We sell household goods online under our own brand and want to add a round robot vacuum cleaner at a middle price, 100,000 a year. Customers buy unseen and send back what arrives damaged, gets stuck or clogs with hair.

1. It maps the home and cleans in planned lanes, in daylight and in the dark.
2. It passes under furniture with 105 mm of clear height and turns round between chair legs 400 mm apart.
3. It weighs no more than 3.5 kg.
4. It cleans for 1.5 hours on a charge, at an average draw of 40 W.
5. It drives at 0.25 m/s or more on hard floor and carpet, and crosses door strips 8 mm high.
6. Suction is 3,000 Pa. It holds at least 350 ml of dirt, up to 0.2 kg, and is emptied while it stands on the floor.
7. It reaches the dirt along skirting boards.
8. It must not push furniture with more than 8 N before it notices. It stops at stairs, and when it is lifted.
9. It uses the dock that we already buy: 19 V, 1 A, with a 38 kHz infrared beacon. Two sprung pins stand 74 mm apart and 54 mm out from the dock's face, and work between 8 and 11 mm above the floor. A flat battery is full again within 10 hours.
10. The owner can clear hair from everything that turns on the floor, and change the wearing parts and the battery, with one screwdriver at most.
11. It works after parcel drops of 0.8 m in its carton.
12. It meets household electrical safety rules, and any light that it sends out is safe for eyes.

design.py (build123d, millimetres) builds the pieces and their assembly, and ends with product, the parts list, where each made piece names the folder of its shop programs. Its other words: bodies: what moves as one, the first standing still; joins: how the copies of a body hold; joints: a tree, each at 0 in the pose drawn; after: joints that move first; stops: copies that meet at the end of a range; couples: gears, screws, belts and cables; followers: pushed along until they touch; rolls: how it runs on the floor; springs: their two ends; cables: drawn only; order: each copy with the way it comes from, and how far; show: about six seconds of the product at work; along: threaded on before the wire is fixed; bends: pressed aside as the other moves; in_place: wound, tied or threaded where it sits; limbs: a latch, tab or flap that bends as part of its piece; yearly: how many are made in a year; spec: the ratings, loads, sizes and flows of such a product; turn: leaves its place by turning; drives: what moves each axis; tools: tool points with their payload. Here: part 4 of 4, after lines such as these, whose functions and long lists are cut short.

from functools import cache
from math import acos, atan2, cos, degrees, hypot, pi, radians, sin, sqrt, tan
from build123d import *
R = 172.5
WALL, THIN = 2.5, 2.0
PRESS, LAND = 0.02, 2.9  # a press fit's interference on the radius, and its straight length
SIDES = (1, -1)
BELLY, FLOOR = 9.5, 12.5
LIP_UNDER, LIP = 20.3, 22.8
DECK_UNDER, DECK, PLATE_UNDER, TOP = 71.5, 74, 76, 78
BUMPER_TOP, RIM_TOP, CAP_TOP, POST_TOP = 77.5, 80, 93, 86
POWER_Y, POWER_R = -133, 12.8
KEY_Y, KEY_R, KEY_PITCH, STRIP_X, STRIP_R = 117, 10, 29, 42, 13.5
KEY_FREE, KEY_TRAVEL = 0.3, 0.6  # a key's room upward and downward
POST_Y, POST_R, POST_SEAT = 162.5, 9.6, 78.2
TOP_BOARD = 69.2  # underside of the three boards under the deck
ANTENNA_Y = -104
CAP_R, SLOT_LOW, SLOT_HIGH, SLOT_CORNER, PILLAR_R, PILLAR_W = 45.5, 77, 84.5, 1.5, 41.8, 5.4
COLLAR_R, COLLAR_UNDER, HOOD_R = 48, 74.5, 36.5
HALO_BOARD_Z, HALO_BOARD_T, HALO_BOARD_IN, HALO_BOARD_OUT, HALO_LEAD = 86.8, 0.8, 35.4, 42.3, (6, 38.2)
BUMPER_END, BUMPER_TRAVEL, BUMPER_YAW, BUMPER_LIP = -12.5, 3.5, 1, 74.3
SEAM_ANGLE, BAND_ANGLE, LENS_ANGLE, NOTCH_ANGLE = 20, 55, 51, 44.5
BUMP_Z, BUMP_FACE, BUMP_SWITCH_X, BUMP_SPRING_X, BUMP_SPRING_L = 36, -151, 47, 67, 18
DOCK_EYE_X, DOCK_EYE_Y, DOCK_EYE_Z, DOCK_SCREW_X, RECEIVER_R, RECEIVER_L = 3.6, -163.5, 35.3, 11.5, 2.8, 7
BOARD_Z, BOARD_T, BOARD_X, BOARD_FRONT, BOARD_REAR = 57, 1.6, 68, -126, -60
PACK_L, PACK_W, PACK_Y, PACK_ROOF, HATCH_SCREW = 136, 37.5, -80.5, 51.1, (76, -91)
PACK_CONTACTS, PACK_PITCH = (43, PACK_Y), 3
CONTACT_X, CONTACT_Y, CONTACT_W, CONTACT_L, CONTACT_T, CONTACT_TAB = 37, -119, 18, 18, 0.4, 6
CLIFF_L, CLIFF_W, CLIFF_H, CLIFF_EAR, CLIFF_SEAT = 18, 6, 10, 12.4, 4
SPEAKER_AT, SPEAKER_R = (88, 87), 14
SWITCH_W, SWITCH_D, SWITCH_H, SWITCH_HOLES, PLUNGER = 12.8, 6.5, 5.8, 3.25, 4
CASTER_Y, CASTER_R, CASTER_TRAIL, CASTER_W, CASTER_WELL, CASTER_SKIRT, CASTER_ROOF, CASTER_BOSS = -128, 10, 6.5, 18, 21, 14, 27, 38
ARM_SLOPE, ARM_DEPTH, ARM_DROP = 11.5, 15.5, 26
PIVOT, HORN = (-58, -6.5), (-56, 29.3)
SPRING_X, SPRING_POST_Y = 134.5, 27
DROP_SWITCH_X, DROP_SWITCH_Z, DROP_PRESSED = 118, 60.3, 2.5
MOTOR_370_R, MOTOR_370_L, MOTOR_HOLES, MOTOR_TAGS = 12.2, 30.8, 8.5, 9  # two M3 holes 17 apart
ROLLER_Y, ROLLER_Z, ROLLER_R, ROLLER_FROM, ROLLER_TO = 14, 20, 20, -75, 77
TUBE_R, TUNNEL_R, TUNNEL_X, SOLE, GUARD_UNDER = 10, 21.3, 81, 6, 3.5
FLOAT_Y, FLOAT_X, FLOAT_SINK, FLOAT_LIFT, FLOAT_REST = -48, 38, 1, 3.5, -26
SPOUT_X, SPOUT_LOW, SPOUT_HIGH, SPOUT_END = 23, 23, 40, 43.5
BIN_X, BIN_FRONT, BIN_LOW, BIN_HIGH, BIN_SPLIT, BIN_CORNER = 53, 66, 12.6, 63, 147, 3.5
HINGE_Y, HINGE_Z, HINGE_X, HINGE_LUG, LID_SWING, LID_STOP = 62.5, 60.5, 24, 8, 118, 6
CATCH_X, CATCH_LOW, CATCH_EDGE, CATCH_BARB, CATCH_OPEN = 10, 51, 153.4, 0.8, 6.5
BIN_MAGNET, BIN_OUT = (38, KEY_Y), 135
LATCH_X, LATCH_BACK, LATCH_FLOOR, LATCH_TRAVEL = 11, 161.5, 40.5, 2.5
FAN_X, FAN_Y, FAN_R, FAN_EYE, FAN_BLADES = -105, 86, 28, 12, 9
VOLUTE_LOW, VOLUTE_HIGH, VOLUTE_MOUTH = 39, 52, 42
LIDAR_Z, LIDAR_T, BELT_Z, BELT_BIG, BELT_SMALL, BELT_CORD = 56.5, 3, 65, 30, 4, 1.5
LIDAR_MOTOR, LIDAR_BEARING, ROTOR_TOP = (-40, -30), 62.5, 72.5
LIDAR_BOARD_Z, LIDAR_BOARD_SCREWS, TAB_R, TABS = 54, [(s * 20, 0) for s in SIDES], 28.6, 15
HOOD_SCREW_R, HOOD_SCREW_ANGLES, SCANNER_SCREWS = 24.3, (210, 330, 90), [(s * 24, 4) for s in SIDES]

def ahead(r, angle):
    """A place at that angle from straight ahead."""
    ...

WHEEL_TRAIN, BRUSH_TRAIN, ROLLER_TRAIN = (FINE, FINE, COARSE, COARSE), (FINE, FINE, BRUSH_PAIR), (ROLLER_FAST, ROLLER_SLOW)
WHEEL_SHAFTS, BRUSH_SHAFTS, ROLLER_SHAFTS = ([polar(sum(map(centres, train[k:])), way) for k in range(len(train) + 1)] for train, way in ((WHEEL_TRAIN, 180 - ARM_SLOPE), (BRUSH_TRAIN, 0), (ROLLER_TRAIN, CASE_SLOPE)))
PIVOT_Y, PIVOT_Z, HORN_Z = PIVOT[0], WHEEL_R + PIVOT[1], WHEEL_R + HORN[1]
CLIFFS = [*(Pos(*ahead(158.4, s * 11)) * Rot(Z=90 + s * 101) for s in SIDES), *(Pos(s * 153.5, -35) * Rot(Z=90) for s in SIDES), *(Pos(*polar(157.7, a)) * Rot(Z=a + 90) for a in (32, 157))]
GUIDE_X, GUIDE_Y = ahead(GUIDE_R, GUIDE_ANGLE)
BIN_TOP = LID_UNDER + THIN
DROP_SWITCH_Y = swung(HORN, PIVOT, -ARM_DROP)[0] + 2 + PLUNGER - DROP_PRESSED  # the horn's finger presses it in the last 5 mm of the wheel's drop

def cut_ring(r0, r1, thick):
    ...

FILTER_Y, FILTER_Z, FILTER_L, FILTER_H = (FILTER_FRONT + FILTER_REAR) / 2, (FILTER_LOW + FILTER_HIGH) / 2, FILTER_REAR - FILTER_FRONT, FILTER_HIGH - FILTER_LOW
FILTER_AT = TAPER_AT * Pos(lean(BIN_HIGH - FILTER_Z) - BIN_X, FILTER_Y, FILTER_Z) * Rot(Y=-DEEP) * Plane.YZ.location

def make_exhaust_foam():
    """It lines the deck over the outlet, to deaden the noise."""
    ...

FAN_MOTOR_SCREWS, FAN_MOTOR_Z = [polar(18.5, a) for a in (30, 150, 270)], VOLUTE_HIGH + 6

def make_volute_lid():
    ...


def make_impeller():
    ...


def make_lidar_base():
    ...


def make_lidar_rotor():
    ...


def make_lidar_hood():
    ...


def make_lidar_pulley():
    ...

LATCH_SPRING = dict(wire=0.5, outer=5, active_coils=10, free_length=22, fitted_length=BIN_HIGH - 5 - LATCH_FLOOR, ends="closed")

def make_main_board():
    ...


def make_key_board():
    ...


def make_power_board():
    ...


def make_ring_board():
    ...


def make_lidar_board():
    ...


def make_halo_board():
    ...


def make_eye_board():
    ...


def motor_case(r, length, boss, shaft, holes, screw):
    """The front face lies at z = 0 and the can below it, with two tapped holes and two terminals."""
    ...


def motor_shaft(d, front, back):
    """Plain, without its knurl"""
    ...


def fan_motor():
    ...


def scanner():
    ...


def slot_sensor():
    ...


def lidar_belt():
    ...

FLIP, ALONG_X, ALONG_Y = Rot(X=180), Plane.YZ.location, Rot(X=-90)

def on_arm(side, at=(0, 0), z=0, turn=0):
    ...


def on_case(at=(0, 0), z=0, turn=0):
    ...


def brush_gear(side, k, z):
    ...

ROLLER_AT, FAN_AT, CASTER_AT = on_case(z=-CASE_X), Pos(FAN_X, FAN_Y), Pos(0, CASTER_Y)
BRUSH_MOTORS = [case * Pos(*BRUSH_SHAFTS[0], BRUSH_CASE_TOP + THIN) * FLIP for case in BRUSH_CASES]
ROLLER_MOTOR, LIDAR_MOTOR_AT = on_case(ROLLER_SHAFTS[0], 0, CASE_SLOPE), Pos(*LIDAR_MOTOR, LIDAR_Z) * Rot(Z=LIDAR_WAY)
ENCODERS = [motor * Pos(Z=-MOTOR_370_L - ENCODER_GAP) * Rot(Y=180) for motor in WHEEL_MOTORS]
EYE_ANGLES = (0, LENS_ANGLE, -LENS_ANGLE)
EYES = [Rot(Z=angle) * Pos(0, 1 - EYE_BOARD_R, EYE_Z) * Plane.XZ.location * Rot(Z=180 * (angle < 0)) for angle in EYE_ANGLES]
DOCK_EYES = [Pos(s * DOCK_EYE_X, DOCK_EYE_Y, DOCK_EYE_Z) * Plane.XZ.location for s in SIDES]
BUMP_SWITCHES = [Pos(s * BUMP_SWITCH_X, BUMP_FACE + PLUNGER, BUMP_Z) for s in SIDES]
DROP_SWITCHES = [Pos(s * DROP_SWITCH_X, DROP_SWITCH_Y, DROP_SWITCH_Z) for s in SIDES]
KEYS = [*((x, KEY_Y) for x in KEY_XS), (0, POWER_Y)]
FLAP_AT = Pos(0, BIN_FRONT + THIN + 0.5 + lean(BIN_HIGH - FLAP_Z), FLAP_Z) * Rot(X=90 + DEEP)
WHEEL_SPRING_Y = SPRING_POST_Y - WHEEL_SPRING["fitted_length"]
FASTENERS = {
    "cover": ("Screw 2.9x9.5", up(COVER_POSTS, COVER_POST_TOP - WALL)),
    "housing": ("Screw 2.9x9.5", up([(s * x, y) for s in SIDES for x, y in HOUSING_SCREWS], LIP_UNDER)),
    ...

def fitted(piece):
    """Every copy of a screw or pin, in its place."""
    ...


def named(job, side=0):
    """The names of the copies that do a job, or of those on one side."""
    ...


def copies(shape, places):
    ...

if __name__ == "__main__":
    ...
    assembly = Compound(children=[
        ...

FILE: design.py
        FAN_AT * make_volute_lid(),  # Volute lid-1
        FAN_AT * make_impeller(),  # Impeller-1
        FAN_AT * Pos(Z=FAN_MOTOR_Z) * fan_motor(),  # Blower motor-1
        FAN_AT * Pos(Z=FAN_MOTOR_Z) * motor_shaft(3, 10.4, 14.4),  # Blower motor shaft-1
        FAN_AT * Pos(23.5, VOLUTE_MOUTH + 2.5, DECK_UNDER) * FLIP * make_exhaust_foam(),  # Exhaust foam-1
        Pos() * make_lidar_base(),  # Lidar base-1
        Pos() * make_lidar_rotor(),  # Lidar rotor-1
        Pos() * make_lidar_hood(),  # Lidar hood-1
        Pos() * scanner(),  # Laser scanner-1
        Pos(Z=LIDAR_BEARING) * cut_ring(12.5, 14.4, 7),  # Lidar bearing inner-1
        Pos(Z=LIDAR_BEARING) * cut_ring(14.45, 18.5, 7),  # Lidar bearing outer-1

        Pos(Z=LIDAR_BEARING + 7) * cut_ring(6, 11.5, 2.4),  # Sending coil-1
        Pos(Z=ROTOR_TOP - 2.2) * cut_ring(12.3, 15.45, 2.2),  # Receiving coil-1
        LIDAR_MOTOR_AT * motor_case(12.2, 12.3, 3.1, 2, 6, 2),  # Lidar motor-1
        LIDAR_MOTOR_AT * motor_shaft(2 + 2 * PRESS, 10, 13.8),  # Lidar motor shaft-1
        Pos(*LIDAR_MOTOR) * make_lidar_pulley(),  # Lidar pulley-1
        Pos(Z=BELT_Z) * lidar_belt(),  # Lidar belt-1
        Pos(0, -TAB_R, LIDAR_BOARD_Z + 1) * slot_sensor(),  # Slotted sensor-1
        Pos(Z=BOARD_Z) * make_main_board(),  # Main board-1
        Pos(Z=TOP_BOARD) * make_key_board(),  # Key board-1
        Pos(Z=TOP_BOARD) * make_power_board(),  # Power board-1
        Pos(Z=TOP_BOARD) * make_ring_board(),  # Ring board-1
        Pos(Z=LIDAR_BOARD_Z) * make_lidar_board(),  # Lidar board-1
        Pos(Z=HALO_BOARD_Z) * make_halo_board(),  # Halo board-1
        *copies(make_eye_board(), EYES),  # Eye board
        *fitted("Screw 2.9x9.5"),  # Screw 2.9x9.5
        *fitted("Screw 2.9x13"),  # Screw 2.9x13
        *fitted("Screw 2.2x6.5"),  # Screw 2.2x6.5
        *fitted("Screw 2.2x9.5"),  # Screw 2.2x9.5
        *fitted("Screw 2.2x13"),  # Screw 2.2x13
        *fitted("Screw 2x10"),  # Screw 2x10
        *fitted("Screw 2x19"),  # Screw 2x19
        *fitted("Screw M3x5"),  # Screw M3x5
        *fitted("Screw M2.5x5"),  # Screw M2.5x5
        *fitted("Screw M2x5"),  # Screw M2x5
        *fitted("Pin 2x15"),  # Pin 2x15
        *fitted("Pin 2x16"),  # Pin 2x16
        *fitted("Pin 2x18"),  # Pin 2x18
        *fitted("Pin 3x10"),  # Pin 3x10
        *fitted("Pin 3x14"),  # Pin 3x14
        *fitted("Pin 3x16"),  # Pin 3x16
        *fitted("Pin 3x18"),  # Pin 3x18
        *fitted("Pin 3x22"),  # Pin 3x22
        *fitted("Pin 4x65"),  # Pin 4x65
    ])


# ---------------------------------------------------------------- harness
# Sockets along the main board's edge: place and the way that the mouth faces
SOCKETS = {
    **{f"{hand} {name}": (s * BOARD_X, y, 90 - s * 90) for s, hand in ((1, "left"), (-1, "right")) for name, y in (("wheel", -62.8), ("drop", -72.5), ("cliff", -80.5), ("eye", -90), ("brush", -99), ("contact", -107))},
    **{name: (x, BOARD_FRONT, 270) for name, x in (("left bump", 47), ("left nose", 21), ("centre eye", 11.5), ("dock eyes", 0), ("power key", -10.5), ("right nose", -21), ("right bump", -47))},
    **{name: (x, BOARD_REAR, 90) for name, x in (("blower", -46), ("ring", -33), ("lidar", -9), ("keys", 4.8), ("speaker", 15.6), ("battery", 30), ("roller", 46))},
}
# And those of the small boards, in each board's own frame
ENCODER_SOCKET, EYE_SOCKET, POWER_SOCKET, RING_SOCKET = (0, 11.4), (-1, 0), (-10, POWER_Y - 10), (-56, -4)
KEYS_SOCKET, DOCK_PADS = (68, KEY_Y - 4), (7, KEY_Y + 5.5)
LIDAR_SOCKET, LIDAR_MOTOR_SOCKET, COIL_PADS, HALO_SOCKET, HALO_PADS = (-8, -19), (-16, -10), 6, (HALO_LEAD[0], 19), (1.2, 37.9)
WIFI_AT = (-30, -101)
PLUG_Z, UNDER_TOP, UNDER_LIDAR = BOARD_Z + BOARD_T + 2.2, TOP_BOARD - 1.5, LIDAR_BOARD_Z - 1.5
WIRES = {1: "red plastic", -1: "black plastic", 0: "#e8862a plastic"}


def plugged(socket, straight, across=0, deep=2):
    """The last two corners of a lead: it runs straight into its socket."""
    x, y, way = SOCKETS[socket]
    return [(Pos(x, y, PLUG_Z) * Rot(Z=way) * Pos(out, across)).position for out in (straight, -deep)]


def point(place, *at):
    return (place * Pos(*at)).position


def lead(d, pole, *corners, on="frame", fast=0, beside=0):
    """A lead through corners that are rounded to 3.2 diameters, or beside them. Its first points, as many as are fast, lie on a moving body."""
    corners = [Vector(*c) for c in corners]
    ways = [(b - a).normalized() for a, b in zip(corners, corners[1:])]
    side = ways[-1].cross(Vector(0, 0, 1)).normalized() * beside if beside else Vector()
    points = [(corners[-1] + side, ways[-1])]
    for at, before, after in list(zip(corners[1:], ways, ways[1:]))[::-1]:
        leg = (3.2 * d + abs(beside)) * tan(acos(before.dot(after)) / 2)
        points.insert(0, (at + after * leg + side, after))
        side -= (before + after) * (side.dot(before) / (1 + before.dot(after)))
        points.insert(0, (at - before * leg + side, before))
    points.insert(0, (corners[0] + side, ways[0]))
    return {"d": d, "finish": WIRES[pole], "through": [[on if k < fast else "frame", *([round(v, 2) for v in vector] for vector in pair)] for k, pair in enumerate(points)]}


def ribbon(d, *corners, **more):
    return [lead(d, t, *corners, beside=t * d / 2, **more) for t in SIDES]


def side_leads(s, hand):
    n, tag_y, drop_y = s < 0, BUMP_FACE + PLUNGER + SWITCH_D + 1.5, DROP_SWITCH_Y + SWITCH_D + 1.5
    encoder, eye, nose, cliff, rear = ENCODERS[n] * Pos(*ENCODER_SOCKET, 2.5), EYES[1 + n] * Pos(*EYE_SOCKET), CLIFFS[n].position, CLIFFS[2 + n].position, CLIFFS[4 + n].position
    brush_tag = lambda t: point(BRUSH_MOTORS[n], t * MOTOR_TAGS, 0, -29.4)
    return [
        *ribbon(0.9, encoder.position, point(encoder, 0, 9, 0), *((s * x, SOCKETS[f"{hand} wheel"][1], z) for x, z in ((90, 68), (82.5, 68), (82.5, 40), (74.5, 40))), *plugged(f"{hand} wheel", 6.5), on=f"{hand} arm", fast=1),
        *(lead(0.8, t, *((s * x, y, z) for x, y, z in ((DROP_SWITCH_X + t * 4.5, drop_y, DROP_SWITCH_Z), (DROP_SWITCH_X + t * 4.5, drop_y, 66 + t * 0.6), (108, drop_y, 66 + t * 0.6), (108, -70, 66 + t * 0.6), (82, -70, 66 + t * 0.6))), *plugged(f"{hand} drop", 6.5, t * 0.6)) for t in SIDES),
        *ribbon(0.7, (cliff.X, cliff.Y, LIP + CLIFF_H), (cliff.X, cliff.Y, 62), (s * 150.5, -72, 62), (s * 145, -79, 62), *plugged(f"{hand} cliff", 10)),
        *ribbon(0.7, (rear.X, rear.Y, LIP + CLIFF_H), (rear.X, rear.Y, 57), (s * 150.8, 46, 57), (s * 150.5, -72, 57), (s * 145, -79, 57), *plugged(f"{hand} cliff", 10, s * 2)),
        *ribbon(0.7, point(eye, 0, 0, -2), point(eye, 0, 0, -13), (s * 114, -84, 47), (s * 81.5, -82, 47), (s * 81.5, -80, 20), (s * 74.5, -80, 20), *plugged(f"{hand} eye", 6.5), on="bumper", fast=1),
        *(lead(0.9, t, brush_tag(t), plugged(f"{hand} brush", 7.5, -s * t * 0.6)[0] + Vector(0, 0, brush_tag(t).Z - PLUG_Z), *plugged(f"{hand} brush", 7.5, -s * t * 0.6)) for t in SIDES),
        lead(1.2, s, (s * CONTACT_X, CONTACT_Y + 6.5, FLOOR + CONTACT_T), (s * CONTACT_X, CONTACT_Y + 6.5, 36), (s * 55, -109, 51), (s * (BOARD_X + 8), -109, 51), *plugged(f"{hand} contact", 8)),
        *(lead(0.8, t, (s * BUMP_SWITCH_X + t * 4.5, tag_y, BUMP_Z), (s * BUMP_SWITCH_X + t * 4.5, tag_y, 48), *plugged(f"{hand} bump", 8, t * 0.6)) for t in SIDES),
        *ribbon(0.7, (nose.X, nose.Y, LIP + CLIFF_H), (nose.X, nose.Y, 42), *plugged(f"{hand} nose", 21)),
    ]


def twin_leads(t):
    roller_tag, lidar_tag = point(ROLLER_MOTOR, t * MOTOR_TAGS, 0, -40.5), point(LIDAR_MOTOR_AT, t * MOTOR_TAGS, 0, -14.8)
    x, y = HALO_LEAD[0] + t / 2, HALO_LEAD[1] - t * 0.4
    return [
        lead(1.3, t, roller_tag, roller_tag - Vector(10 - 2 * t, 0, 0), (36 + 2 * t, -40, 52), *plugged("roller", 17 - t, -t), on="roller float", fast=1),
        lead(0.8, t, lidar_tag, (-24 + t, -29 - 7 * t, lidar_tag.Z), (-27 + t, LIDAR_MOTOR_SOCKET[1] - t / 2, UNDER_LIDAR), (LIDAR_MOTOR_SOCKET[0], LIDAR_MOTOR_SOCKET[1] - t / 2, UNDER_LIDAR)),
        lead(0.5, t, (0, t * 6, LIDAR_BEARING + 8), (0, t * 2.2, LIDAR_BEARING + 8), (0, t * 2.2, 65), (COIL_PADS, t * 1.2, 59), (COIL_PADS, t * 1.2, LIDAR_BOARD_Z + 1)),
        lead(0.5, t, (t * 4, -13.3, ROTOR_TOP), (t * 4, -13.3, ROTOR_TOP + 3), (t * 4, -8, ROTOR_TOP + 3), on="lidar", fast=4),
        lead(0.8, t, (SPEAKER_AT[0] + t * 5, SPEAKER_AT[1] + 4, FLOOR + 5.5), (SPEAKER_AT[0] + t * 5, SPEAKER_AT[1] + 4, 30), (90 + t, 72, 57), (89 + t, 40, 62), (70 + t, -33 - t / 2, 63), (32, -42 - t / 2, 63.5), *plugged("speaker", 18 - t / 2, -t / 2)),
        lead(0.5, t, (t * HALO_PADS[0], HALO_PADS[1], HALO_BOARD_Z), (t * HALO_PADS[0], HALO_PADS[1], SLOT_LOW + 1 + t / 2), (x, y, COLLAR_UNDER + t / 2), (x, y, UNDER_LIDAR), (x, HALO_SOCKET[1], UNDER_LIDAR)),
        *ribbon(0.6, point(DOCK_EYES[t < 0], 0, 0, -RECEIVER_L), (t * DOCK_EYE_X, -147, DOCK_EYE_Z), (t * 8, -138, 33), (t * 8, -109, 33), (t * 8, -109, 47), (t * 1.3, -135, 47), *plugged("dock eyes", 9, t * 1.3), on="bumper", fast=1),
    ]


def pack_lead(t):
    x, y, z = PACK_CONTACTS[0] + t * PACK_PITCH, PACK_CONTACTS[1] + 4, PACK_ROOF + THIN + 1.2
    return lead(1.8 if t else 1.2, t, (x, y, z), (x, -48 + t * 2.2, z), *plugged("battery", 12 + t * 2.2, -t * 3.96, 10))


# Leads to the arms, the bumper and the top hang in loops, so that they can move, and be plugged in before they are closed
CABLES = [
    *side_leads(1, "left"), *side_leads(-1, "right"), *twin_leads(1), *twin_leads(-1), *(pack_lead(t) for t in (1, 0, -1)),
    *ribbon(0.7, point(EYES[0], *EYE_SOCKET, -2), point(EYES[0], *EYE_SOCKET, -12), (14, -146, 36), (16, -110, 36), (16, -110, 48), (11.5, -136, 48), *plugged("centre eye", 10), on="bumper", fast=1),
    *ribbon(0.7, (*POWER_SOCKET, UNDER_TOP), (POWER_SOCKET[0], -152, UNDER_TOP), (-14, -150, 36), (-14, -112, 36), (-14, -112, 51), (-10.5, -135, 51), *plugged("power key", 9)),
    *ribbon(1.2, (FAN_X + 10, FAN_Y - 11, 64), (-66, 36, 64), (-64, -36, 64), *plugged("blower", 10)),
    *ribbon(0.7, (*RING_SOCKET, UNDER_TOP), (RING_SOCKET[0], -26, UNDER_TOP), (-57, -26, 20), (-57, -36, 20), (-54, -45, 50), (-40, -49, 52), *plugged("ring", 8)),
    *ribbon(0.7, (*LIDAR_SOCKET, UNDER_LIDAR), (LIDAR_SOCKET[0], -51, UNDER_LIDAR), *plugged("lidar", 9)),
    *ribbon(0.7, (*KEYS_SOCKET, UNDER_TOP), (KEYS_SOCKET[0], 98, UNDER_TOP), (KEYS_SOCKET[0], 98, 22), (KEYS_SOCKET[0], 78, 22), (KEYS_SOCKET[0], 78, 60), (84, 40, 60), (66, -30, 66), (22, -44, 66), *plugged("keys", 10)),
    lead(1.1, -1, (WIFI_AT[0] + 6, WIFI_AT[1] + 7, BOARD_Z + 5.6), (-52, -94, 66), (-52, -82, 68), (50, -84, 69), (50, ANTENNA_Y, DECK_UNDER - 0.8), (18, ANTENNA_Y, DECK_UNDER - 0.8)),
    *ribbon(0.6, (0, POST_Y - 2, POST_TOP - 8.6), (0, POST_Y - 2, 68), (DOCK_PADS[0], 140, 68), (*DOCK_PADS, TOP_BOARD - 0.5)),
]

# ---------------------------------------------------------------- product
BLACK, GREY, WHITE, SMOKE, BLUE = "#2b2b2c plastic", "#858586 paint", "#ece9df plastic", "#1c1c1f plastic", "#7f9cff plastic"
UP, DOWN, AFT, FORE, LEFT, RIGHT = [0, 0, 1], [0, 0, -1], [0, 1, 0], [0, -1, 0], [1, 0, 0], [-1, 0, 0]
HANDS = [(1, "left", 1), (-1, "right", 2)]  # side, its name, the number of its copies


def made(material, finish, *names, **more):
    return {name: {"folder": name.lower().replace(" ", "_"), "material": material, "finish": finish, **more} for name in names}


def bought(what, finish, material, grams, **more):
    return {"bought": what, "finish": finish, "material": material, "grams": grams, **more}


def motor(name, what, grams, shaft, holes, d, pitch):
    tapped = [{"male": False, "d": d, "pitch": pitch, "from": [0, s * holes, 0], "to": [0, s * holes, -4]} for s in SIDES]
    return {name: bought(what, "zinc steel", "steel", grams, threads=tapped), f"{name} shaft": bought(what, "steel", "steel", shaft)}


def fastener(kind, size):
    if kind == "Screw" and not size.startswith("2x"):
        return {"bought": f"{'ISO7045' if size[0] == 'M' else 'TAPPING'} {size}"}
    d, length = map(float, size.split("x"))
    grams = round(d * d * length / 162, 2)
    if kind == "Screw":
        return bought(f"blunt thread-forming screw for plastics {d:g} x {length:g}", "zinc steel", "steel", grams, threads=[{"male": True, "d": d, "pitch": -0.9, "from": [0, 0, 0], "to": [0, 0, -length]}])
    return bought(f"hardened gear pin {d:g} x {length:g}, knurled at one end", "steel", "steel", grams)


def spot(place):
    return [round(v, 3) for v in place.position]


def hinge(name, on, place, axis, **more):
    return {"name": name, "type": "hinge", "on": on, "moves": name, "at": spot(place), "axis": axis, **more}


def slide(name, on, place, axis, low, high, **more):
    return {"name": name, "type": "slide", "on": on, "moves": name, "at": spot(place), "axis": axis, "range": [low, high], **more}


def geared(joints, gears, train):
    """Each shaft follows the next slower one; joints and gears run from the motor to the output."""
    return [{"follows": joints[k], "drive": joints[k + 1], "ratio": -pair[2] / pair[1], "between": gears[k : k + 2]} for k, pair in enumerate(train)]


def put(way, travel, *names, **more):
    return {"put": list(names), "from": way, "travel": travel, **more}


def first(*names):
    return {"put": list(names)}


def group(name, *steps):
    return {"group": name, "steps": list(steps)}


def wheel_gears(n):
    return [f"{gear}-{n}" for gear in ("Motor pinion", "Fine cluster", "Second cluster", "Third cluster", "Axle gear")]


def wheel_joints(hand):
    return [f"{hand} {name}" for name in ("wheel motor", "first gear", "second gear", "third gear", "wheel")]


def brush_gears(n):
    return [f"Motor pinion-{n + 2}", f"Fine cluster-{2 * n + 1}", f"Fine cluster-{2 * n + 2}", f"Brush gear-{n}"]


def brush_joints(hand):
    return [f"{hand} {name}" for name in ("brush motor", "brush first gear", "brush second gear", "brush")]


def tufts(n):
    return [f"Brush tuft-{3 * n - k}" for k in range(3)]


ROLLER_GEARS, ROLLER_JOINTS = ["Roller pinion-1", "Roller cluster-1", "Roller gear-1"], ["roller motor", "roller gear", "roller"]
KEY_CAPS, KEY_JOINTS = ["Key-1", "Key-2", "Key-3", "Power key-1"], ["dock key", "spot key", "mode key", "power key"]


def hand_bodies(s, hand, n):
    arm, gears, brushes = hand.title() + " arm", wheel_gears(n), brush_gears(n)
    return {
        f"{hand} arm": [f"{arm}-1", f"{arm} lid-1", f"Wheel motor-{n}", f"Encoder board-{n}", f"Axle bearing outer-{2 * n - 1}", f"Axle bearing outer-{2 * n}", *(c for job in ("arm lid", "wheel motor", "fine shafts", "coarse shaft") for c in named(job, s))],
        **dict(zip(wheel_joints(hand), [[gears[0], f"Wheel motor shaft-{n}", f"Encoder magnet-{n}"], *([g] for g in gears[1:4]), [gears[4], f"Axle-{n}", f"Wheel-{n}", f"Tyre-{n}", f"Axle bearing inner-{2 * n - 1}", f"Axle bearing inner-{2 * n}"]])),
        **dict(zip(brush_joints(hand), [[brushes[0], f"Brush motor shaft-{n}"], [brushes[1]], [brushes[2]], [brushes[3], f"Brush hub-{n}", f"Felt washer-{n}", *tufts(n), *named("hub", s)]])),
        f"{hand} bump switch": [f"Switch plunger-{n}"],
        f"{hand} drop switch": [f"Switch plunger-{n + 2}"],
    }


def hand_joins(s, hand, n):
    arm = hand.title() + " arm-1"
    return [
        *([pin, arm, "press"] for pin in named("fine shafts", s) + named("coarse shaft", s)),
        *([f"Axle bearing {race}-{k}", holder, "press"] for k in (2 * n - 1, 2 * n) for race, holder in (("outer", arm), ("inner", f"Axle-{n}"))),
        [f"Motor pinion-{n}", f"Wheel motor shaft-{n}", "press"], [f"Encoder magnet-{n}", f"Wheel motor shaft-{n}", "press"], [f"Encoder board-{n}", f"Wheel motor-{n}", "solder"],
        [f"Axle gear-{n}", f"Axle-{n}", "press"], [f"Wheel-{n}", f"Axle-{n}", "press"], [f"Tyre-{n}", f"Wheel-{n}", "overmould"],
        [*named("pivot", s), hand.title() + " housing-1", "press"],
        *([pin, f"Brush case-{n}", "press"] for pin in named("brush shafts", s)),
        [f"Brush bush-{n}", f"Brush case-{n}", "press"], [f"Motor pinion-{n + 2}", f"Brush motor shaft-{n}", "press"],
        *([f"Brush hub-{n}", tuft, "overmould"] for tuft in tufts(n)),
        [hand.title() + " pane-1", "Bumper-1", "glue"], [f"Side lens-{n}", hand.title() + " pane-1", "glue"],
        [f"Charge contact-{n}", "Chassis-1", "stake"], [*named("float", s), "Roller frame-1", "press"], [*named("hinge", s), "Bin lid-1", "press"],  # the contact's tabs are folded over
        [f"Dock receiver-{n + 1}", "Dock hood-1", "glue"],
    ]


def hand_joints(s, hand, n):
    return [
        hinge(f"{hand} arm", "frame", on_arm(s, PIVOT), RIGHT, range=[0, ARM_DROP], lifted=True),
        *(hinge(name, f"{hand} arm", on_arm(s, at, 6 if at[0] else -5), LEFT) for name, at in zip(wheel_joints(hand), WHEEL_SHAFTS)),
        *(hinge(name, "frame", brush_gear(s, k, LIP + 6), UP) for k, name in enumerate(brush_joints(hand))),
        slide(f"{hand} bump switch", "frame", BUMP_SWITCHES[n - 1], AFT, 0, BUMPER_TRAVEL),
        slide(f"{hand} drop switch", "frame", DROP_SWITCHES[n - 1], AFT, 0, BUMPER_TRAVEL),
    ]


def wheel_module(s, hand, n):
    """The axle is pressed into the first bearing against a tube that stands in the empty seat of the second; that follows, pressed on both its rings."""
    out, inward, arm, gears = [s, 0, 0], [-s, 0, 0], hand.title() + " arm", wheel_gears(n)
    bearing = lambda k: (f"Axle bearing inner-{k}", f"Axle bearing outer-{k}")
    return [
        group(f"{hand} wheel", first(f"Wheel-{n}"), put(out, 20, f"Tyre-{n}"), put(inward, 35, f"Axle-{n}")),
        group(f"{hand} arm", first(f"{arm}-1"), put(inward, 40, *bearing(2 * n)), put(out, 25, *named("fine shafts", s), *named("coarse shaft", s)),
              put(inward, 50, f"Wheel motor-{n}", f"Wheel motor shaft-{n}"), put(out, 25, *named("wheel motor", s)), put(inward, 15, f"Encoder board-{n}"), put(inward, 15, f"Encoder magnet-{n}"), put(inward, 55, f"@{hand} wheel"),
              put(out, 25, *bearing(2 * n - 1)), *(put(out, 25, gears[k]) for k in (0, 1, 4, 2, 3)), put(out, 15, f"{arm} lid-1"), put(out, 15, *named("arm lid", s))),
        group(f"{hand} wheel module", first(hand.title() + " housing-1"), put(DOWN, 55, f"Switch-{n + 2}", f"Switch plunger-{n + 2}"), put(DOWN, 55, *named("drop switch", s)), put(DOWN, 60, f"@{hand} arm"), put(out, 70, *named("pivot", s)), put(UP, 20, f"Wheel spring-{n}")),
        put(UP, 80, f"@{hand} wheel module"), put(DOWN, 25, *named("housing", s)),
    ]


def brush_module(s, hand, n):
    gears = brush_gears(n)
    return [
        group(f"{hand} brush lid", first(f"Brush lid-{n}"), put(UP, 15, f"Brush motor-{n}", f"Brush motor shaft-{n}"), put(DOWN, 15, *named("brush motor", s)), put(DOWN, 10, gears[0])),
        group(f"{hand} brush drive", first(f"Brush case-{n}"), put(UP, 25, f"Brush bush-{n}", *named("brush shafts", s)), *(put(UP, 35, g) for g in gears[:0:-1]), put(UP, 15, f"@{hand} brush lid"), put(UP, 40, *named("brush lid", s))),
        put(UP, 70, f"@{hand} brush drive"), put(DOWN, 25, *named("brush case", s)),
    ]


FILTER_WAY = [round(v, 4) for v in Plane(FILTER_AT).z_dir]


def outward(angle):
    return [*ahead(1, angle), 0]


product = {
    "name": "Round robot vacuum with central lidar",
    "yearly": 100000,
    "pieces": {
        **made("ABS", BLACK, "Chassis", "Top cover", "Bumper", "Bumper strip", "Left pane", "Right pane", "Battery hatch", "Left housing", "Right housing", "Brush case", "Brush lid", "Roller frame", "Roller case", "Roller tube", "Drive plug", "Boot frame", "Dock hood", "Inlet duct", "Volute", "Volute lid", "Lidar base", "Lidar rotor", "Lidar hood"),
        **made("ABS", GREY, "Top plate", "Top panel", "Key strip"),
        **made("ABS", "#55575a plastic", "Roller guard", "Idle plug"),
        **made("ABS", "#3a3d42 plastic", "Bin", "Bin lid", "Bin top"),
        **made("PC-ABS", "#4a4a4c plastic", "Turret cap"),
        **made("PC-ABS", BLACK, "Turret collar", "Wheel"),
        **made("PC", GREY, "Key", "Power key"),
        **made("PC", BLUE, "Well ring", "Cap ring"),
        **made("PC", SMOKE, "Receiver post", "Side lens"),
        **made("PC", BLACK, "Centre window"),
        **made("PA6-GF30", BLACK, "Left arm", "Right arm", "Left arm lid", "Right arm lid", "Impeller"),
        **made("acetal (POM)", WHITE, "Fine cluster", "Third cluster", "Roller cluster"),
        **made("PA6", WHITE, "Motor pinion", "Second cluster", "Axle gear", "Brush gear", "Roller pinion", "Roller gear", "Caster roller"),
        **made("acetal (POM)", BLACK, "Brush hub", "Caster fork", "Idle cap", "Pivot cap", "Bin latch", "Roller lid"),
        **made("TPE", "black rubber", "Tyre", "Filter frame"),
        **made("TPE", "grey rubber", "Guard lip"),
        **made("TPE", "#2f55c8 plastic", "Roller sleeve"),
        **made("silicone", "grey rubber", "Duct boot"),
        **made("rubber EPDM", "black rubber", "Inlet flap"),
        **made("foam", "dark grey foam", "Bin seal", "Inlet seal", "Lid gasket", "Blower seal", "Exhaust foam", "Battery pad", "Lamp baffle"),
        **made("felt", "grey felt", "Felt washer"),
        **made("cold-heading steel C10C", "blackened steel", "Axle"),
        **made("cold-heading steel C10C", "zinc steel", "Caster stem"),
        **made("brass C360", "brass", "Lidar pulley"),
        **made("brass C260", "nickel", "Charge contact", set=True),
        **made("stainless steel 304", "stainless steel", "Bumper spring", "Latch spring"),
        **made("spring steel", "steel", "Wheel spring"),
        **made("FR4", "green", "Main board", "Key board", "Power board", "Ring board", "Lidar board", "Halo board", "Encoder board", "Eye board"),
        **motor("Wheel motor", "DC motor 370, 14.4 V 4 W, 5600 rpm, knurled double shaft", 55, 1, MOTOR_HOLES, 3, 0.5),
        **motor("Brush motor", "DC motor 260, 14.4 V 1.5 W, 4000 rpm, knurled shaft", 39, 0.8, 7.5, 2, 0.4),
        **motor("Roller motor", "DC motor 385, 14.4 V 10 W, 7200 rpm, knurled shaft", 82, 1.6, 8, 2.5, 0.45),
        **motor("Lidar motor", "DC motor 300, 5 V 0.3 W, 2400 rpm, knurled shaft", 21, 0.5, 6, 2, 0.4),
        **{name: bought("brushless motor with driver and speed output, 14.4 V 32 W, 25000 rpm, knurled shaft", "zinc steel", "steel", grams) for name, grams in (("Blower motor", 52), ("Blower motor shaft", 1.3))},
        **{name: bought("subminiature lever microswitch 12.8 x 5.8 x 6.5, 30 V 0.1 A, 0.8 N with return spring", finish, "PA6", grams) for name, finish, grams in (("Switch", BLACK, 0.8), ("Switch plunger", "red plastic", 0.1))},
        **{name: bought("tactile switch B3FS-1002P, 6 x 6 x 3.1, 24 V 50 mA, 1.5 N with return spring", finish, "PA6", 0.1) for name, finish in (("Key switch", "zinc steel"), ("Key switch stem", BLACK))},
        **{f"{name} {race}": {"bought": f"BEARING {size}"} for name, size in (("Axle bearing", 686), ("Roller bearing", 6801), ("Lidar bearing", 6805)) for race in ("inner", "outer")},
        **{name: fastener(*name.split()) for name, _ in FASTENERS.values()},
        "Caster clip": {"bought": "DIN6799 4"},
        "Brush bush": bought("sintered bronze bush 6 x 9 x 6", "bronze", "sintered bronze", 1.4),
        "Idle bush": bought("sintered bronze bush 3 x 8 x 4", "bronze", "sintered bronze", 1),
        "Encoder magnet": bought("plastic-bonded ferrite ring magnet 15 x 2 x 2, eight poles on its face", "#3a3a3a plastic", "ferrite", 1.3),
        "Bin magnet": bought("neodymium disc magnet 6 x 2", "nickel", "neodymium", 0.4),
        "Brush tuft": bought("tuft of nylon bristles", BLACK, "nylon bristle", 0.3),
        "Bristle row": bought("strip brush of nylon bristles in a T-section backing", BLACK, "nylon bristle", 3),
        "Battery": bought("lithium-ion pack, 8 cells 18650, 14.4 V 5200 mAh, with protection, thermistor and contact pads", "#3fa34d plastic", "lithium-ion", 400),
        "Pack contacts": bought("snap-in battery connector, three sprung pins, 30 V 6 A, with leads", BLACK, "PA6", 2),
        "Cliff sensor": bought("infrared cliff sensor module 3.3 V 0.05 W", SMOKE, "PC", 2),
        "Dock receiver": bought("infrared receiver 38 kHz 3.3 V with leads", SMOKE, "epoxy", 0.5),
        "Antenna": bought("self-adhesive film antenna 2.4 GHz with coaxial lead", BLACK, "PET", 0.3),
        "Speaker": bought("speaker 28 mm 8 ohm 1 W", "zinc steel", "steel", 7),
        "Laser scanner": bought("triangulation range module, class 1 laser 785 nm, 5 V 1 W, with optical data link", SMOKE, "aluminium", 45, threads=[{"male": False, "d": 2, "pitch": 0.4, "from": [*at, ROTOR_TOP], "to": [*at, ROTOR_TOP + 3.8]} for at in SCANNER_SCREWS]),
        "Sending coil": bought("wireless power coil 23 mm with driver, 5 V 1.5 W", "copper", "copper", 4),
        "Receiving coil": bought("wireless power coil 31 mm", "copper", "copper", 4),
        "Slotted sensor": bought("slotted optical sensor", BLACK, "PC", 0.3),
        "Lidar belt": bought("round belt, O-ring 65 x 1.5", "black rubber", "rubber NBR", 0.5),
        "Filter paper": bought("pleated filter paper, class E11, 0.03 m2", "white paper", "paper", 4),
        "Filter mesh": bought("prefilter mesh", "white fabric", "fabric", 0.4),
    },
    "bodies": {
        "frame": ["Chassis-1"],
        **{name: body for hand in HANDS for name, body in hand_bodies(*hand).items()},
        "bumper": ["Bumper-1", "Bumper strip-1", "Centre window-1", "Left pane-1", "Right pane-1", "Side lens-1", "Side lens-2", "Eye board-1", "Eye board-2", "Eye board-3", "Lamp baffle-1", "Lamp baffle-2", "Lamp baffle-3", "Dock hood-1", "Dock receiver-2", "Dock receiver-3", *named("strip"), *named("eyes"), *named("dock hood")],
        "caster swivel": ["Caster fork-1", "Caster stem-1", "Caster clip-1", *named("caster")],
        "caster roller": ["Caster roller-1"],
        "roller float": ["Roller frame-1", "Roller case-1", "Roller lid-1", "Roller motor-1", "Roller bearing outer-1", "Idle cap-1", "Idle bush-1", "Roller guard-1", "Guard lip-1", *(c for job in ("roller lid", "roller case", "roller motor", "roller shaft", "float") for c in named(job))],
        "roller motor": ["Roller pinion-1", "Roller motor shaft-1"],
        "roller gear": ["Roller cluster-1"],
        "roller": ["Roller gear-1", "Roller bearing inner-1", "Roller tube-1", "Roller sleeve-1", "Bristle row-1", "Bristle row-2", "Drive plug-1", "Idle plug-1", *named("idle shaft")],
        "blower": ["Impeller-1", "Blower motor shaft-1"],
        "lidar": ["Lidar rotor-1", "Lidar hood-1", "Laser scanner-1", "Lidar bearing outer-1", "Receiving coil-1", *named("hood"), *named("scanner")],
        "lidar motor": ["Lidar pulley-1", "Lidar motor shaft-1"],
        "bin": ["Bin-1", "Bin top-1", "Filter frame-1", "Filter paper-1", "Filter mesh-1", "Inlet flap-1", "Inlet seal-1", "Latch spring-1"],
        "bin lid": ["Bin lid-1", "Lid gasket-1", "Bin magnet-1", *named("hinge")],
        "bin latch": ["Bin latch-1"],
        **{name: [cap, f"Key switch stem-{k + 1}"] for k, (name, cap) in enumerate(zip(KEY_JOINTS, KEY_CAPS))},
    },
    "joins": [
        *(join for hand in HANDS for join in hand_joins(*hand)),
        ["Top panel-1", "Top cover-1", "snap"], ["Antenna-1", "Top cover-1", "glue"], ["Receiver post-1", "Top cover-1", "glue"], ["Dock receiver-1", "Receiver post-1", "glue"], ["Cap ring-1", "Turret cap-1", "glue"], ["Halo board-1", "Turret cap-1", "glue"], ["Centre window-1", "Bumper-1", "glue"],
        *([f"Key switch-{k}", "Key board-1" if k < 4 else "Power board-1", "solder"] for k in range(1, 5)),
        *([f"Lamp baffle-{k}", f"Eye board-{k}", "glue"] for k in (1, 2, 3)),
        ["Pack contacts-1", "Chassis-1", "snap"], ["Speaker-1", "Chassis-1", "glue"], ["Battery pad-1", "Chassis-1", "glue"], ["Battery pad-2", "Chassis-1", "glue"],
        ["Caster stem-1", "Caster fork-1", "press"], [*named("caster"), "Caster fork-1", "snap"], ["Caster clip-1", "Caster stem-1", "snap"],
        ["Roller pinion-1", "Roller motor shaft-1", "press"], [*named("roller shaft"), "Roller case-1", "press"], ["Roller bearing outer-1", "Roller case-1", "glue"], ["Roller bearing inner-1", "Roller gear-1", "press"],
        ["Roller sleeve-1", "Roller tube-1", "overmould"], ["Drive plug-1", "Roller tube-1", "glue"], ["Idle plug-1", "Roller tube-1", "glue"], [*named("idle shaft"), "Idle plug-1", "press"], ["Idle bush-1", "Idle cap-1", "press"],
        ["Roller guard-1", "Roller frame-1", "snap"], ["Guard lip-1", "Roller guard-1", "overmould"], ["Duct boot-1", "Boot frame-1", "press"],
        ["Bin top-1", "Bin-1", "weld"], ["Bin magnet-1", "Bin lid-1", "glue"], ["Lid gasket-1", "Bin lid-1", "glue"], ["Filter frame-1", "Bin-1", "press"], ["Filter paper-1", "Filter frame-1", "glue"], ["Filter mesh-1", "Filter frame-1", "glue"], ["Inlet flap-1", "Bin-1", "glue"], ["Inlet seal-1", "Bin-1", "glue"],
        ["Bin seal-1", "Inlet duct-1", "glue"], ["Blower seal-1", "Volute-1", "glue"], ["Exhaust foam-1", "Top cover-1", "glue"], ["Impeller-1", "Blower motor shaft-1", "press"],
        ["Lidar bearing inner-1", "Lidar base-1", "glue"], ["Lidar bearing outer-1", "Lidar rotor-1", "glue"], ["Sending coil-1", "Lidar base-1", "glue"], ["Receiving coil-1", "Lidar rotor-1", "glue"],
        ["Lidar pulley-1", "Lidar motor shaft-1", "press"], ["Slotted sensor-1", "Lidar board-1", "solder"],
    ],
    "joints": [
        *(joint for hand in HANDS for joint in hand_joints(*hand)),
        # A hit from ahead slides the bumper; one on its flank swings it about the far guide peg, and works the near switch alone
        {**slide("bumper", "frame", Pos(0, GUIDE_Y, LIP), AFT, 0, BUMPER_TRAVEL), "type": "turn-slide", "about": UP, "range": {"slide": [0, BUMPER_TRAVEL], "turn": [-BUMPER_YAW, BUMPER_YAW]}, "after": {"bumper.slide": BUMPER_TRAVEL / 2}},
        hinge("caster swivel", "frame", CASTER_AT * Pos(Z=CASTER_ROOF + 5), UP),
        hinge("caster roller", "caster swivel", CASTER_AT * Pos(0, CASTER_TRAIL, CASTER_R), LEFT),
        hinge("roller float", "frame", Pos(0, FLOAT_Y, ROLLER_Z), LEFT, range=[-FLOAT_SINK, FLOAT_LIFT], holds_by="load", lifted=True),  # the frame rides on its bristles
        *(hinge(name, "roller float", on_case(at, 5), LEFT) for name, at in zip(ROLLER_JOINTS, ROLLER_SHAFTS)),
        hinge("blower", "frame", FAN_AT * Pos(Z=FAN_MOTOR_Z), UP),
        hinge("lidar", "frame", Pos(Z=BELT_Z), UP),
        hinge("lidar motor", "frame", LIDAR_MOTOR_AT, UP),
        slide("bin latch", "bin", Pos(0, LATCH_BACK, BIN_HIGH - 8), DOWN, 0, LATCH_TRAVEL),
        slide("bin", "frame", Pos(0, FILTER_Y, FILTER_Z), AFT, 0, BIN_OUT, comes_out=True, after={"bin latch": LATCH_TRAVEL}),
        hinge("bin lid", "bin", Pos(0, HINGE_Y, HINGE_Z), LEFT, range=[0, LID_SWING], holds_by=["Bin lid-1", "Bin top-1"], after={"bin latch": LATCH_TRAVEL, "bin": BIN_OUT, "lid catch": CATCH_OPEN}),
        *(slide(name, "frame", Pos(*at, TOP - 1), DOWN, -KEY_FREE, KEY_TRAVEL, holds_by="hand") for name, at in zip(KEY_JOINTS, KEYS)),  # the switch clicks at 0.25, its board gives the rest, and its spring returns the key
    ],
    "stops": [
        *({"joint": f"{hand} arm", "at": at, "between": [f"{hand.title()} arm-1", f"{hand.title()} housing-1"]} for _, hand, _ in HANDS for at in (0, ARM_DROP)),
        *({"joint": "bumper.slide", "at": at, "between": ["Bumper strip-1", "Chassis-1"]} for at in (0, BUMPER_TRAVEL)),
        {"joint": "roller float", "at": -FLOAT_SINK, "between": ["Roller frame-1", "Chassis-1"]},
        {"joint": "roller float", "at": FLOAT_LIFT, "between": ["Roller frame-1", "Lidar base-1"]},
        {"joint": "bin", "at": 0, "between": ["Bin-1", "Chassis-1"]},
        {"joint": "bin latch", "at": 0, "between": ["Bin latch-1", "Bin top-1"]},
        {"joint": "bin latch", "at": LATCH_TRAVEL, "between": ["Bin latch-1", "Bin-1"]},
        *({"joint": "bin lid", "at": at, "between": [copy, "Bin-1"]} for at, copy in ((0, "Lid gasket-1"), (LID_SWING, "Bin lid-1"))),
        *({"joint": name, "at": at, "between": [cap, stop]} for name, cap in zip(KEY_JOINTS, KEY_CAPS) for at, stop in ((-KEY_FREE, "Top plate-1" if name == "power key" else "Key strip-1"), (KEY_TRAVEL, "Top cover-1"))),
    ],
    "couples": [
        *(couple for _, hand, n in HANDS for couple in geared(wheel_joints(hand), wheel_gears(n), WHEEL_TRAIN) + geared(brush_joints(hand), brush_gears(n), BRUSH_TRAIN)),
        *geared(ROLLER_JOINTS, ROLLER_GEARS, ROLLER_TRAIN),
        {"follows": "lidar motor", "drive": "lidar", "between": ["Lidar pulley-1", "Lidar rotor-1"], "belt": "Lidar belt-1"},
    ],
    "followers": [
        *({"joint": f"{hand} bump switch", "between": [f"Switch plunger-{n}", "Bumper-1"], "toward": -1} for _, hand, n in HANDS),
        *({"joint": f"{hand} drop switch", "between": [f"Switch plunger-{n + 2}", f"{hand.title()} arm-1"], "toward": -1} for _, hand, n in HANDS),
    ],
    "springs": [
        *({"copy": f"Wheel spring-{n}", "from": [f"{hand} arm", [s * SPRING_X, WHEEL_SPRING_Y, HORN_Z]], "to": ["frame", [s * SPRING_X, SPRING_POST_Y, HORN_Z]]} for s, hand, n in HANDS),
        *({"copy": f"Bumper spring-{n}", "from": ["bumper", [s * BUMP_SPRING_X, BUMP_FACE, BUMP_Z]], "to": ["frame", [s * BUMP_SPRING_X, BUMP_FACE + BUMP_SPRING_L, BUMP_Z]]} for s, _, n in HANDS),
        {"copy": "Latch spring-1", "from": ["bin", [0, LATCH_BACK + 3.3, LATCH_FLOOR]], "to": ["bin latch", [0, LATCH_BACK + 3.3, LATCH_FLOOR + LATCH_SPRING["fitted_length"]]]},
    ],
    "limbs": [
        {"name": "inlet flap", "of": "Inlet flap-1", "box": [[-SPOUT_X - 3, -14, -1], [SPOUT_X + 3, 8, 1]], "at": spot(FLAP_AT * Pos(0, 8)), "axis": LEFT, "range": [0, 75]},
        {"name": "lid catch", "of": "Bin lid-1", "box": [[-CATCH_X - 1, CATCH_EDGE - 3.2, CATCH_LOW - 1], [CATCH_X + 1, CATCH_EDGE + 2, BIN_TOP + 1]], "at": [0, CATCH_EDGE - 3.2, CATCH_LOW + 0.7], "axis": LEFT, "range": [0, CATCH_OPEN]},
    ],
    "bends": [["Duct boot-1", "Roller frame-1"]],
    "rolls": {"along": FORE, "wheels": [["left wheel", "Tyre-1"], ["right wheel", "Tyre-2"], ["caster roller", "Caster roller-1"]]},
    "drives": [
        *({"joint": f"{hand} wheel", "by": [f"Wheel motor-{n}", f"Wheel motor shaft-{n}"], "rated": 0.2, "peak": 0.6, "speed": 490} for _, hand, n in HANDS),
        *({"joint": f"{hand} brush", "by": [f"Brush motor-{n}", f"Brush motor shaft-{n}"], "rated": 0.03, "peak": 0.09, "speed": 1000} for _, hand, n in HANDS),
        {"joint": "roller", "by": ["Roller motor-1", "Roller motor shaft-1"], "rated": 0.05, "peak": 0.15, "speed": 7200},
        {"joint": "blower", "by": ["Blower motor-1", "Blower motor shaft-1"], "rated": 0.0087, "peak": 0.0115, "speed": 150000},
        {"joint": "lidar", "by": ["Lidar motor-1", "Lidar motor shaft-1"], "rated": 0.004, "peak": 0.012, "speed": 1920},
    ],
    "tools": [{"on": "Bin-1", "at": [0, FILTER_Y, FILTER_Z], "payload_kg": 0.2}],

    # Rails: pack 14.4 V (12 to 16.8) by its sprung contacts and a 10 A plug, 5 A fuse, then the main switch: a P-FET that the power key turns on and the controller holds on.
    # Off, the pack feeds only the sleeping charger, 40 uA. 5 V 2 A and 3.3 V 2 A by a step-down converter each, fed through diodes from the switched pack or the dock.
    # Dock 19 V 1 A by the contacts into a BQ24610 charger, which needs no controller: 0.8 A to 16.8 V, 0.13 A into a flat pack, with thermistor and timer.
    # Wheel motors, 0.3 A: two DRV8870 bridges, good for 0.7 A, the peak torque, which the controller limits to 0.23 A, or 0.13 Nm; with the two-channel Hall encoders (3.3 V) on the six-core wheel leads.
    # Roller motor, 0.7 A and 2.3 A stalled (3 A plug, 2.5 A fuse), and brush motors, 0.1 A and 0.4 A (1 A plugs, 0.5 A fuses): a low-side FET, diode and shunt each; roller and brush pairs.
    # Blower, 2.3 A and 2.9 A at its peak (3 A plug, 3 A fuse): its own driver, with PWM and speed lines, on the four-core blower lead.
    # Lidar motor (5 V, one FET on the lidar board); sending coil, slotted sensor and the cap's lamps (a second FET); data link: their pairs, then the lidar lead.
    # Cliff sensors and eye boards (3.3 V, analogue inputs): cliff, nose and eye leads; each rear cliff sensor shares the plug of the side one. Bump and drop switches (inputs): their pairs. Forward dock receivers: the dock eyes' lead.
    # Keys, the post's dock receiver and bin sensor: the keys lead. Speaker: its pair. Well lamps: the ring lead. Antenna: its coaxial lead.
    # There are no brakes and no stop button: the power key, or a wheel that drops over 23 mm, stops all drives, and pull-downs hold them off in a reset.
    "cables": CABLES,
    "order": [
        first("Chassis-1"),
        put(DOWN, 20, "Charge contact-1", "Charge contact-2"), put(DOWN, 50, "Pack contacts-1"),
        put(UP, 60, "Speaker-1", *(f"Cliff sensor-{k}" for k in range(1, 7))), put(UP, 40, *named("cliff")),
        *(put(UP, 40, f"Switch-{n}", f"Switch plunger-{n}") for n in (1, 2)),
        put(UP, 40, *named("bump switch")),
        group("caster", first("Caster fork-1"), put(DOWN, 40, "Caster stem-1"), group("caster roller", first("Caster roller-1"), put(LEFT, 25, *named("caster"))), put(DOWN, 25, "@caster roller")),
        put(DOWN, 40, "@caster"), put(RIGHT, 10, "Caster clip-1"),
        *(step for hand in HANDS for step in wheel_module(*hand)),
        *(step for hand in HANDS for step in brush_module(*hand)),
        group("roller", first("Roller tube-1"), put(LEFT, 160, "Roller sleeve-1"), put(RIGHT, 160, "Bristle row-1", "Bristle row-2"), put(LEFT, 15, "Drive plug-1"), put(RIGHT, 15, "Idle plug-1"), put(RIGHT, 15, *named("idle shaft")),
              group("idle cap", first("Idle cap-1"), put(LEFT, 10, "Idle bush-1")), put(RIGHT, 15, "@idle cap")),
        group("roller drive", first("Roller case-1"), put(LEFT, 20, "Roller bearing inner-1", "Roller bearing outer-1"), put(LEFT, 20, *named("roller shaft")), put(RIGHT, 20, "Roller motor-1", "Roller motor shaft-1"), put(LEFT, 20, *named("roller motor")),
              *(put(LEFT, 25, ROLLER_GEARS[k]) for k in (2, 1, 0)), put(LEFT, 10, "Roller lid-1"), put(LEFT, 15, *named("roller lid"))),
        group("roller module", first("Roller frame-1"), {"put": ["@roller"], "turn": {"at": [TUNNEL_X, ROLLER_Y, ROLLER_Z], "axis": FORE, "angle": 11}, "path": [[-9, 0, -1.75], [0, 0, -45]]}, put(LEFT, 50, "@roller drive"), put(LEFT, 25, *named("roller case")), *(put([s, 0, 0], 15, *named("float", s)) for s in SIDES)),
        put(UP, 70, "@roller module"), put(UP, 60, "Pivot cap-1", "Pivot cap-2"), put(UP, 60, *named("pivot cap")),
        group("boot", first("Boot frame-1"), put(FORE, 15, "Duct boot-1")), {"put": ["@boot"], "path": [[0, 6, 0], [0, 0, 60]]}, put(UP, 30, *named("boot")),
        group("duct", first("Inlet duct-1"), put(LEFT, 10, "Bin seal-1")), put(UP, 60, "@duct"),
        group("blower lid", first("Volute lid-1"), put(UP, 25, "Blower motor-1", "Blower motor shaft-1"), put(UP, 20, *named("fan motor")), put(DOWN, 15, "Impeller-1")),
        group("blower", first("Volute-1"), put(DOWN, 10, "Blower seal-1"), put(UP, 20, "@blower lid")),
        put(UP, 45, "@blower"), put(UP, 30, *named("blower")),
        put(UP, 25, "Main board-1"), put(UP, 25, *named("main board")),
        group("lidar head", first("Lidar rotor-1"), put(DOWN, 15, "Lidar bearing inner-1", "Lidar bearing outer-1"), put(UP, 10, "Receiving coil-1"), put(UP, 10, "Laser scanner-1"), put(DOWN, 20, *named("scanner")), put(UP, 25, "Lidar hood-1"), put(DOWN, 20, *named("hood"))),
        group("lidar board", first("Lidar board-1"), put(UP, 10, "Slotted sensor-1")),
        group("turret", first("Turret cap-1"), put(UP, 10, "Cap ring-1"), put(DOWN, 15, "Halo board-1")),
        group("lidar", first("Lidar base-1"), put(UP, 10, "Sending coil-1"), put(DOWN, 20, "Lidar motor-1", "Lidar motor shaft-1"), put(UP, 20, *named("lidar motor")), put(UP, 15, "Lidar pulley-1"), put(UP, 25, "@lidar head"), {"put": ["Lidar belt-1"], "in_place": "wound"},  # the endless belt is stretched on
              put(DOWN, 15, "@lidar board"), put(DOWN, 15, *named("lidar board")), put(UP, 25, "Turret collar-1"), put(UP, 20, "@turret"), put(DOWN, 35, *named("pillar"))),
        put(UP, 40, "@lidar"), put(UP, 45, *named("lidar")),
        group("filter", first("Filter frame-1"), put([-v for v in FILTER_WAY], 25, "Filter paper-1"), put(FILTER_WAY, 10, "Filter mesh-1")),
        group("bin lid", first("Bin lid-1"), put(DOWN, 20, "Lid gasket-1"), put(UP, 10, "Bin magnet-1")),
        group("bin", first("Bin-1"), {"put": ["@filter"], "path": [[8, 0, 0], [0, 0, 55]]}, {"put": ["Inlet flap-1"], "path": [[0, 3, 0], [0, 0, 50]]}, put(FORE, 10, "Inlet seal-1"), put(UP, 30, "Latch spring-1"), put(UP, 30, "Bin latch-1"), put(UP, 10, "Bin top-1"), put(UP, 20, "@bin lid"), *(put([s, 0, 0], 20, *named("hinge", s)) for s in SIDES)),
        put(AFT, 120, "@bin"),
        group("key board", first("Key board-1"), *(put(UP, 10, f"Key switch-{k}", f"Key switch stem-{k}") for k in (1, 2, 3))),
        group("power board", first("Power board-1"), put(UP, 10, "Key switch-4", "Key switch stem-4")),
        group("post", first("Receiver post-1"), put(DOWN, 15, "Dock receiver-1")),
        group("top", first("Top cover-1"), put(DOWN, 60, "@key board"), put(DOWN, 60, "@power board"), put(DOWN, 60, "Ring board-1", "Antenna-1", "Exhaust foam-1"), put(DOWN, 60, *named("top boards")), put(UP, 10, *KEY_CAPS, "Well ring-1"), put(UP, 10, "Key strip-1"),
              put(UP, 20, "Top panel-1"), put(UP, 15, "Top plate-1"), put(DOWN, 60, *named("plate")), put(UP, 15, "@post")),
        put(UP, 80, "@top"), put(DOWN, 70, *named("cover")),
        *(group(f"eye {k + 1}", first(f"Eye board-{k + 1}"), put(outward(angle), 10, f"Lamp baffle-{k + 1}")) for k, angle in enumerate(EYE_ANGLES)),
        group("dock eyes", first("Dock hood-1"), put(AFT, 10, "Dock receiver-2", "Dock receiver-3")),
        group("bumper", first("Bumper-1"), put(FORE, 20, "Centre window-1"), put(AFT, 20, "@dock eyes"), put(AFT, 20, *named("dock hood")), put(AFT, 15, "Bumper spring-1", "Bumper spring-2"),
              *(step for s, hand, n in HANDS for step in (put(outward(s * LENS_ANGLE), 20, f"{hand.title()} pane-1"), put(outward(s * LENS_ANGLE + 180), 20, f"Side lens-{n}"))),
              *(step for k, angle in enumerate(EYE_ANGLES) for step in (put(outward(angle + 180), 20, f"@eye {k + 1}"), put(outward(angle + 180), 20, *named("eyes")[2 * k : 2 * k + 2])))),
        put(FORE, 170, "@bumper"), put(DOWN, 35, "Bumper strip-1"), put(DOWN, 30, *named("strip")),
        put(DOWN, 50, "Battery pad-1", "Battery pad-2"), put(DOWN, 50, "Battery-1"), put(DOWN, 15, "Battery hatch-1"), put(DOWN, 25, *named("hatch")),
        group("guard", first("Roller guard-1"), put(UP, 10, "Guard lip-1")), put(DOWN, 25, "@guard"),
        put(DOWN, 20, "Felt washer-1", "Felt washer-2"),
        *(step for _, hand, n in HANDS for step in (group(f"{hand} brush", first(*tufts(n)), put(UP, 20, f"Brush hub-{n}")), put(DOWN, 20, f"@{hand} brush"))),
        put(DOWN, 20, *named("hub")),
    ],
    "show": [
        {"move": {"power key": KEY_TRAVEL}, "seconds": 0.3},
        {"move": {"power key": 0, "lidar": 360, "blower": 720}, "light": True, "seconds": 0.8},
        {"move": {"roll": 260, "left brush": -720, "right brush": 720, "roller": -1080, "lidar": 1440, "blower": 2880}, "seconds": 2.6, "steady": True},
        {"move": {"bumper.slide": BUMPER_TRAVEL, "roll": 264, "lidar": 1560}, "seconds": 0.3},
        {"move": {"bumper.slide": 0, "roll": 60, "left brush": -1200, "right brush": 1200, "roller": -1800, "lidar": 2400, "blower": 4320}, "seconds": 2, "steady": True},
    ],
    "spec": {
        "grams": 3000,
        "size": [None, 2 * R, CAP_TOP],
        "volts": 14.4,
        "watts": 40,
        "run_hours": 1.5,
        "flows": [{"of": "air", "bar": 0.03, "in": [0, ROLLER_Y - 15, SOLE + 2], "out": [FAN_X + 23.5, FAN_Y + VOLUTE_MOUTH - 2, VOLUTE_LOW + 7.5], "open": {"inlet flap": 60}}],
    },
}
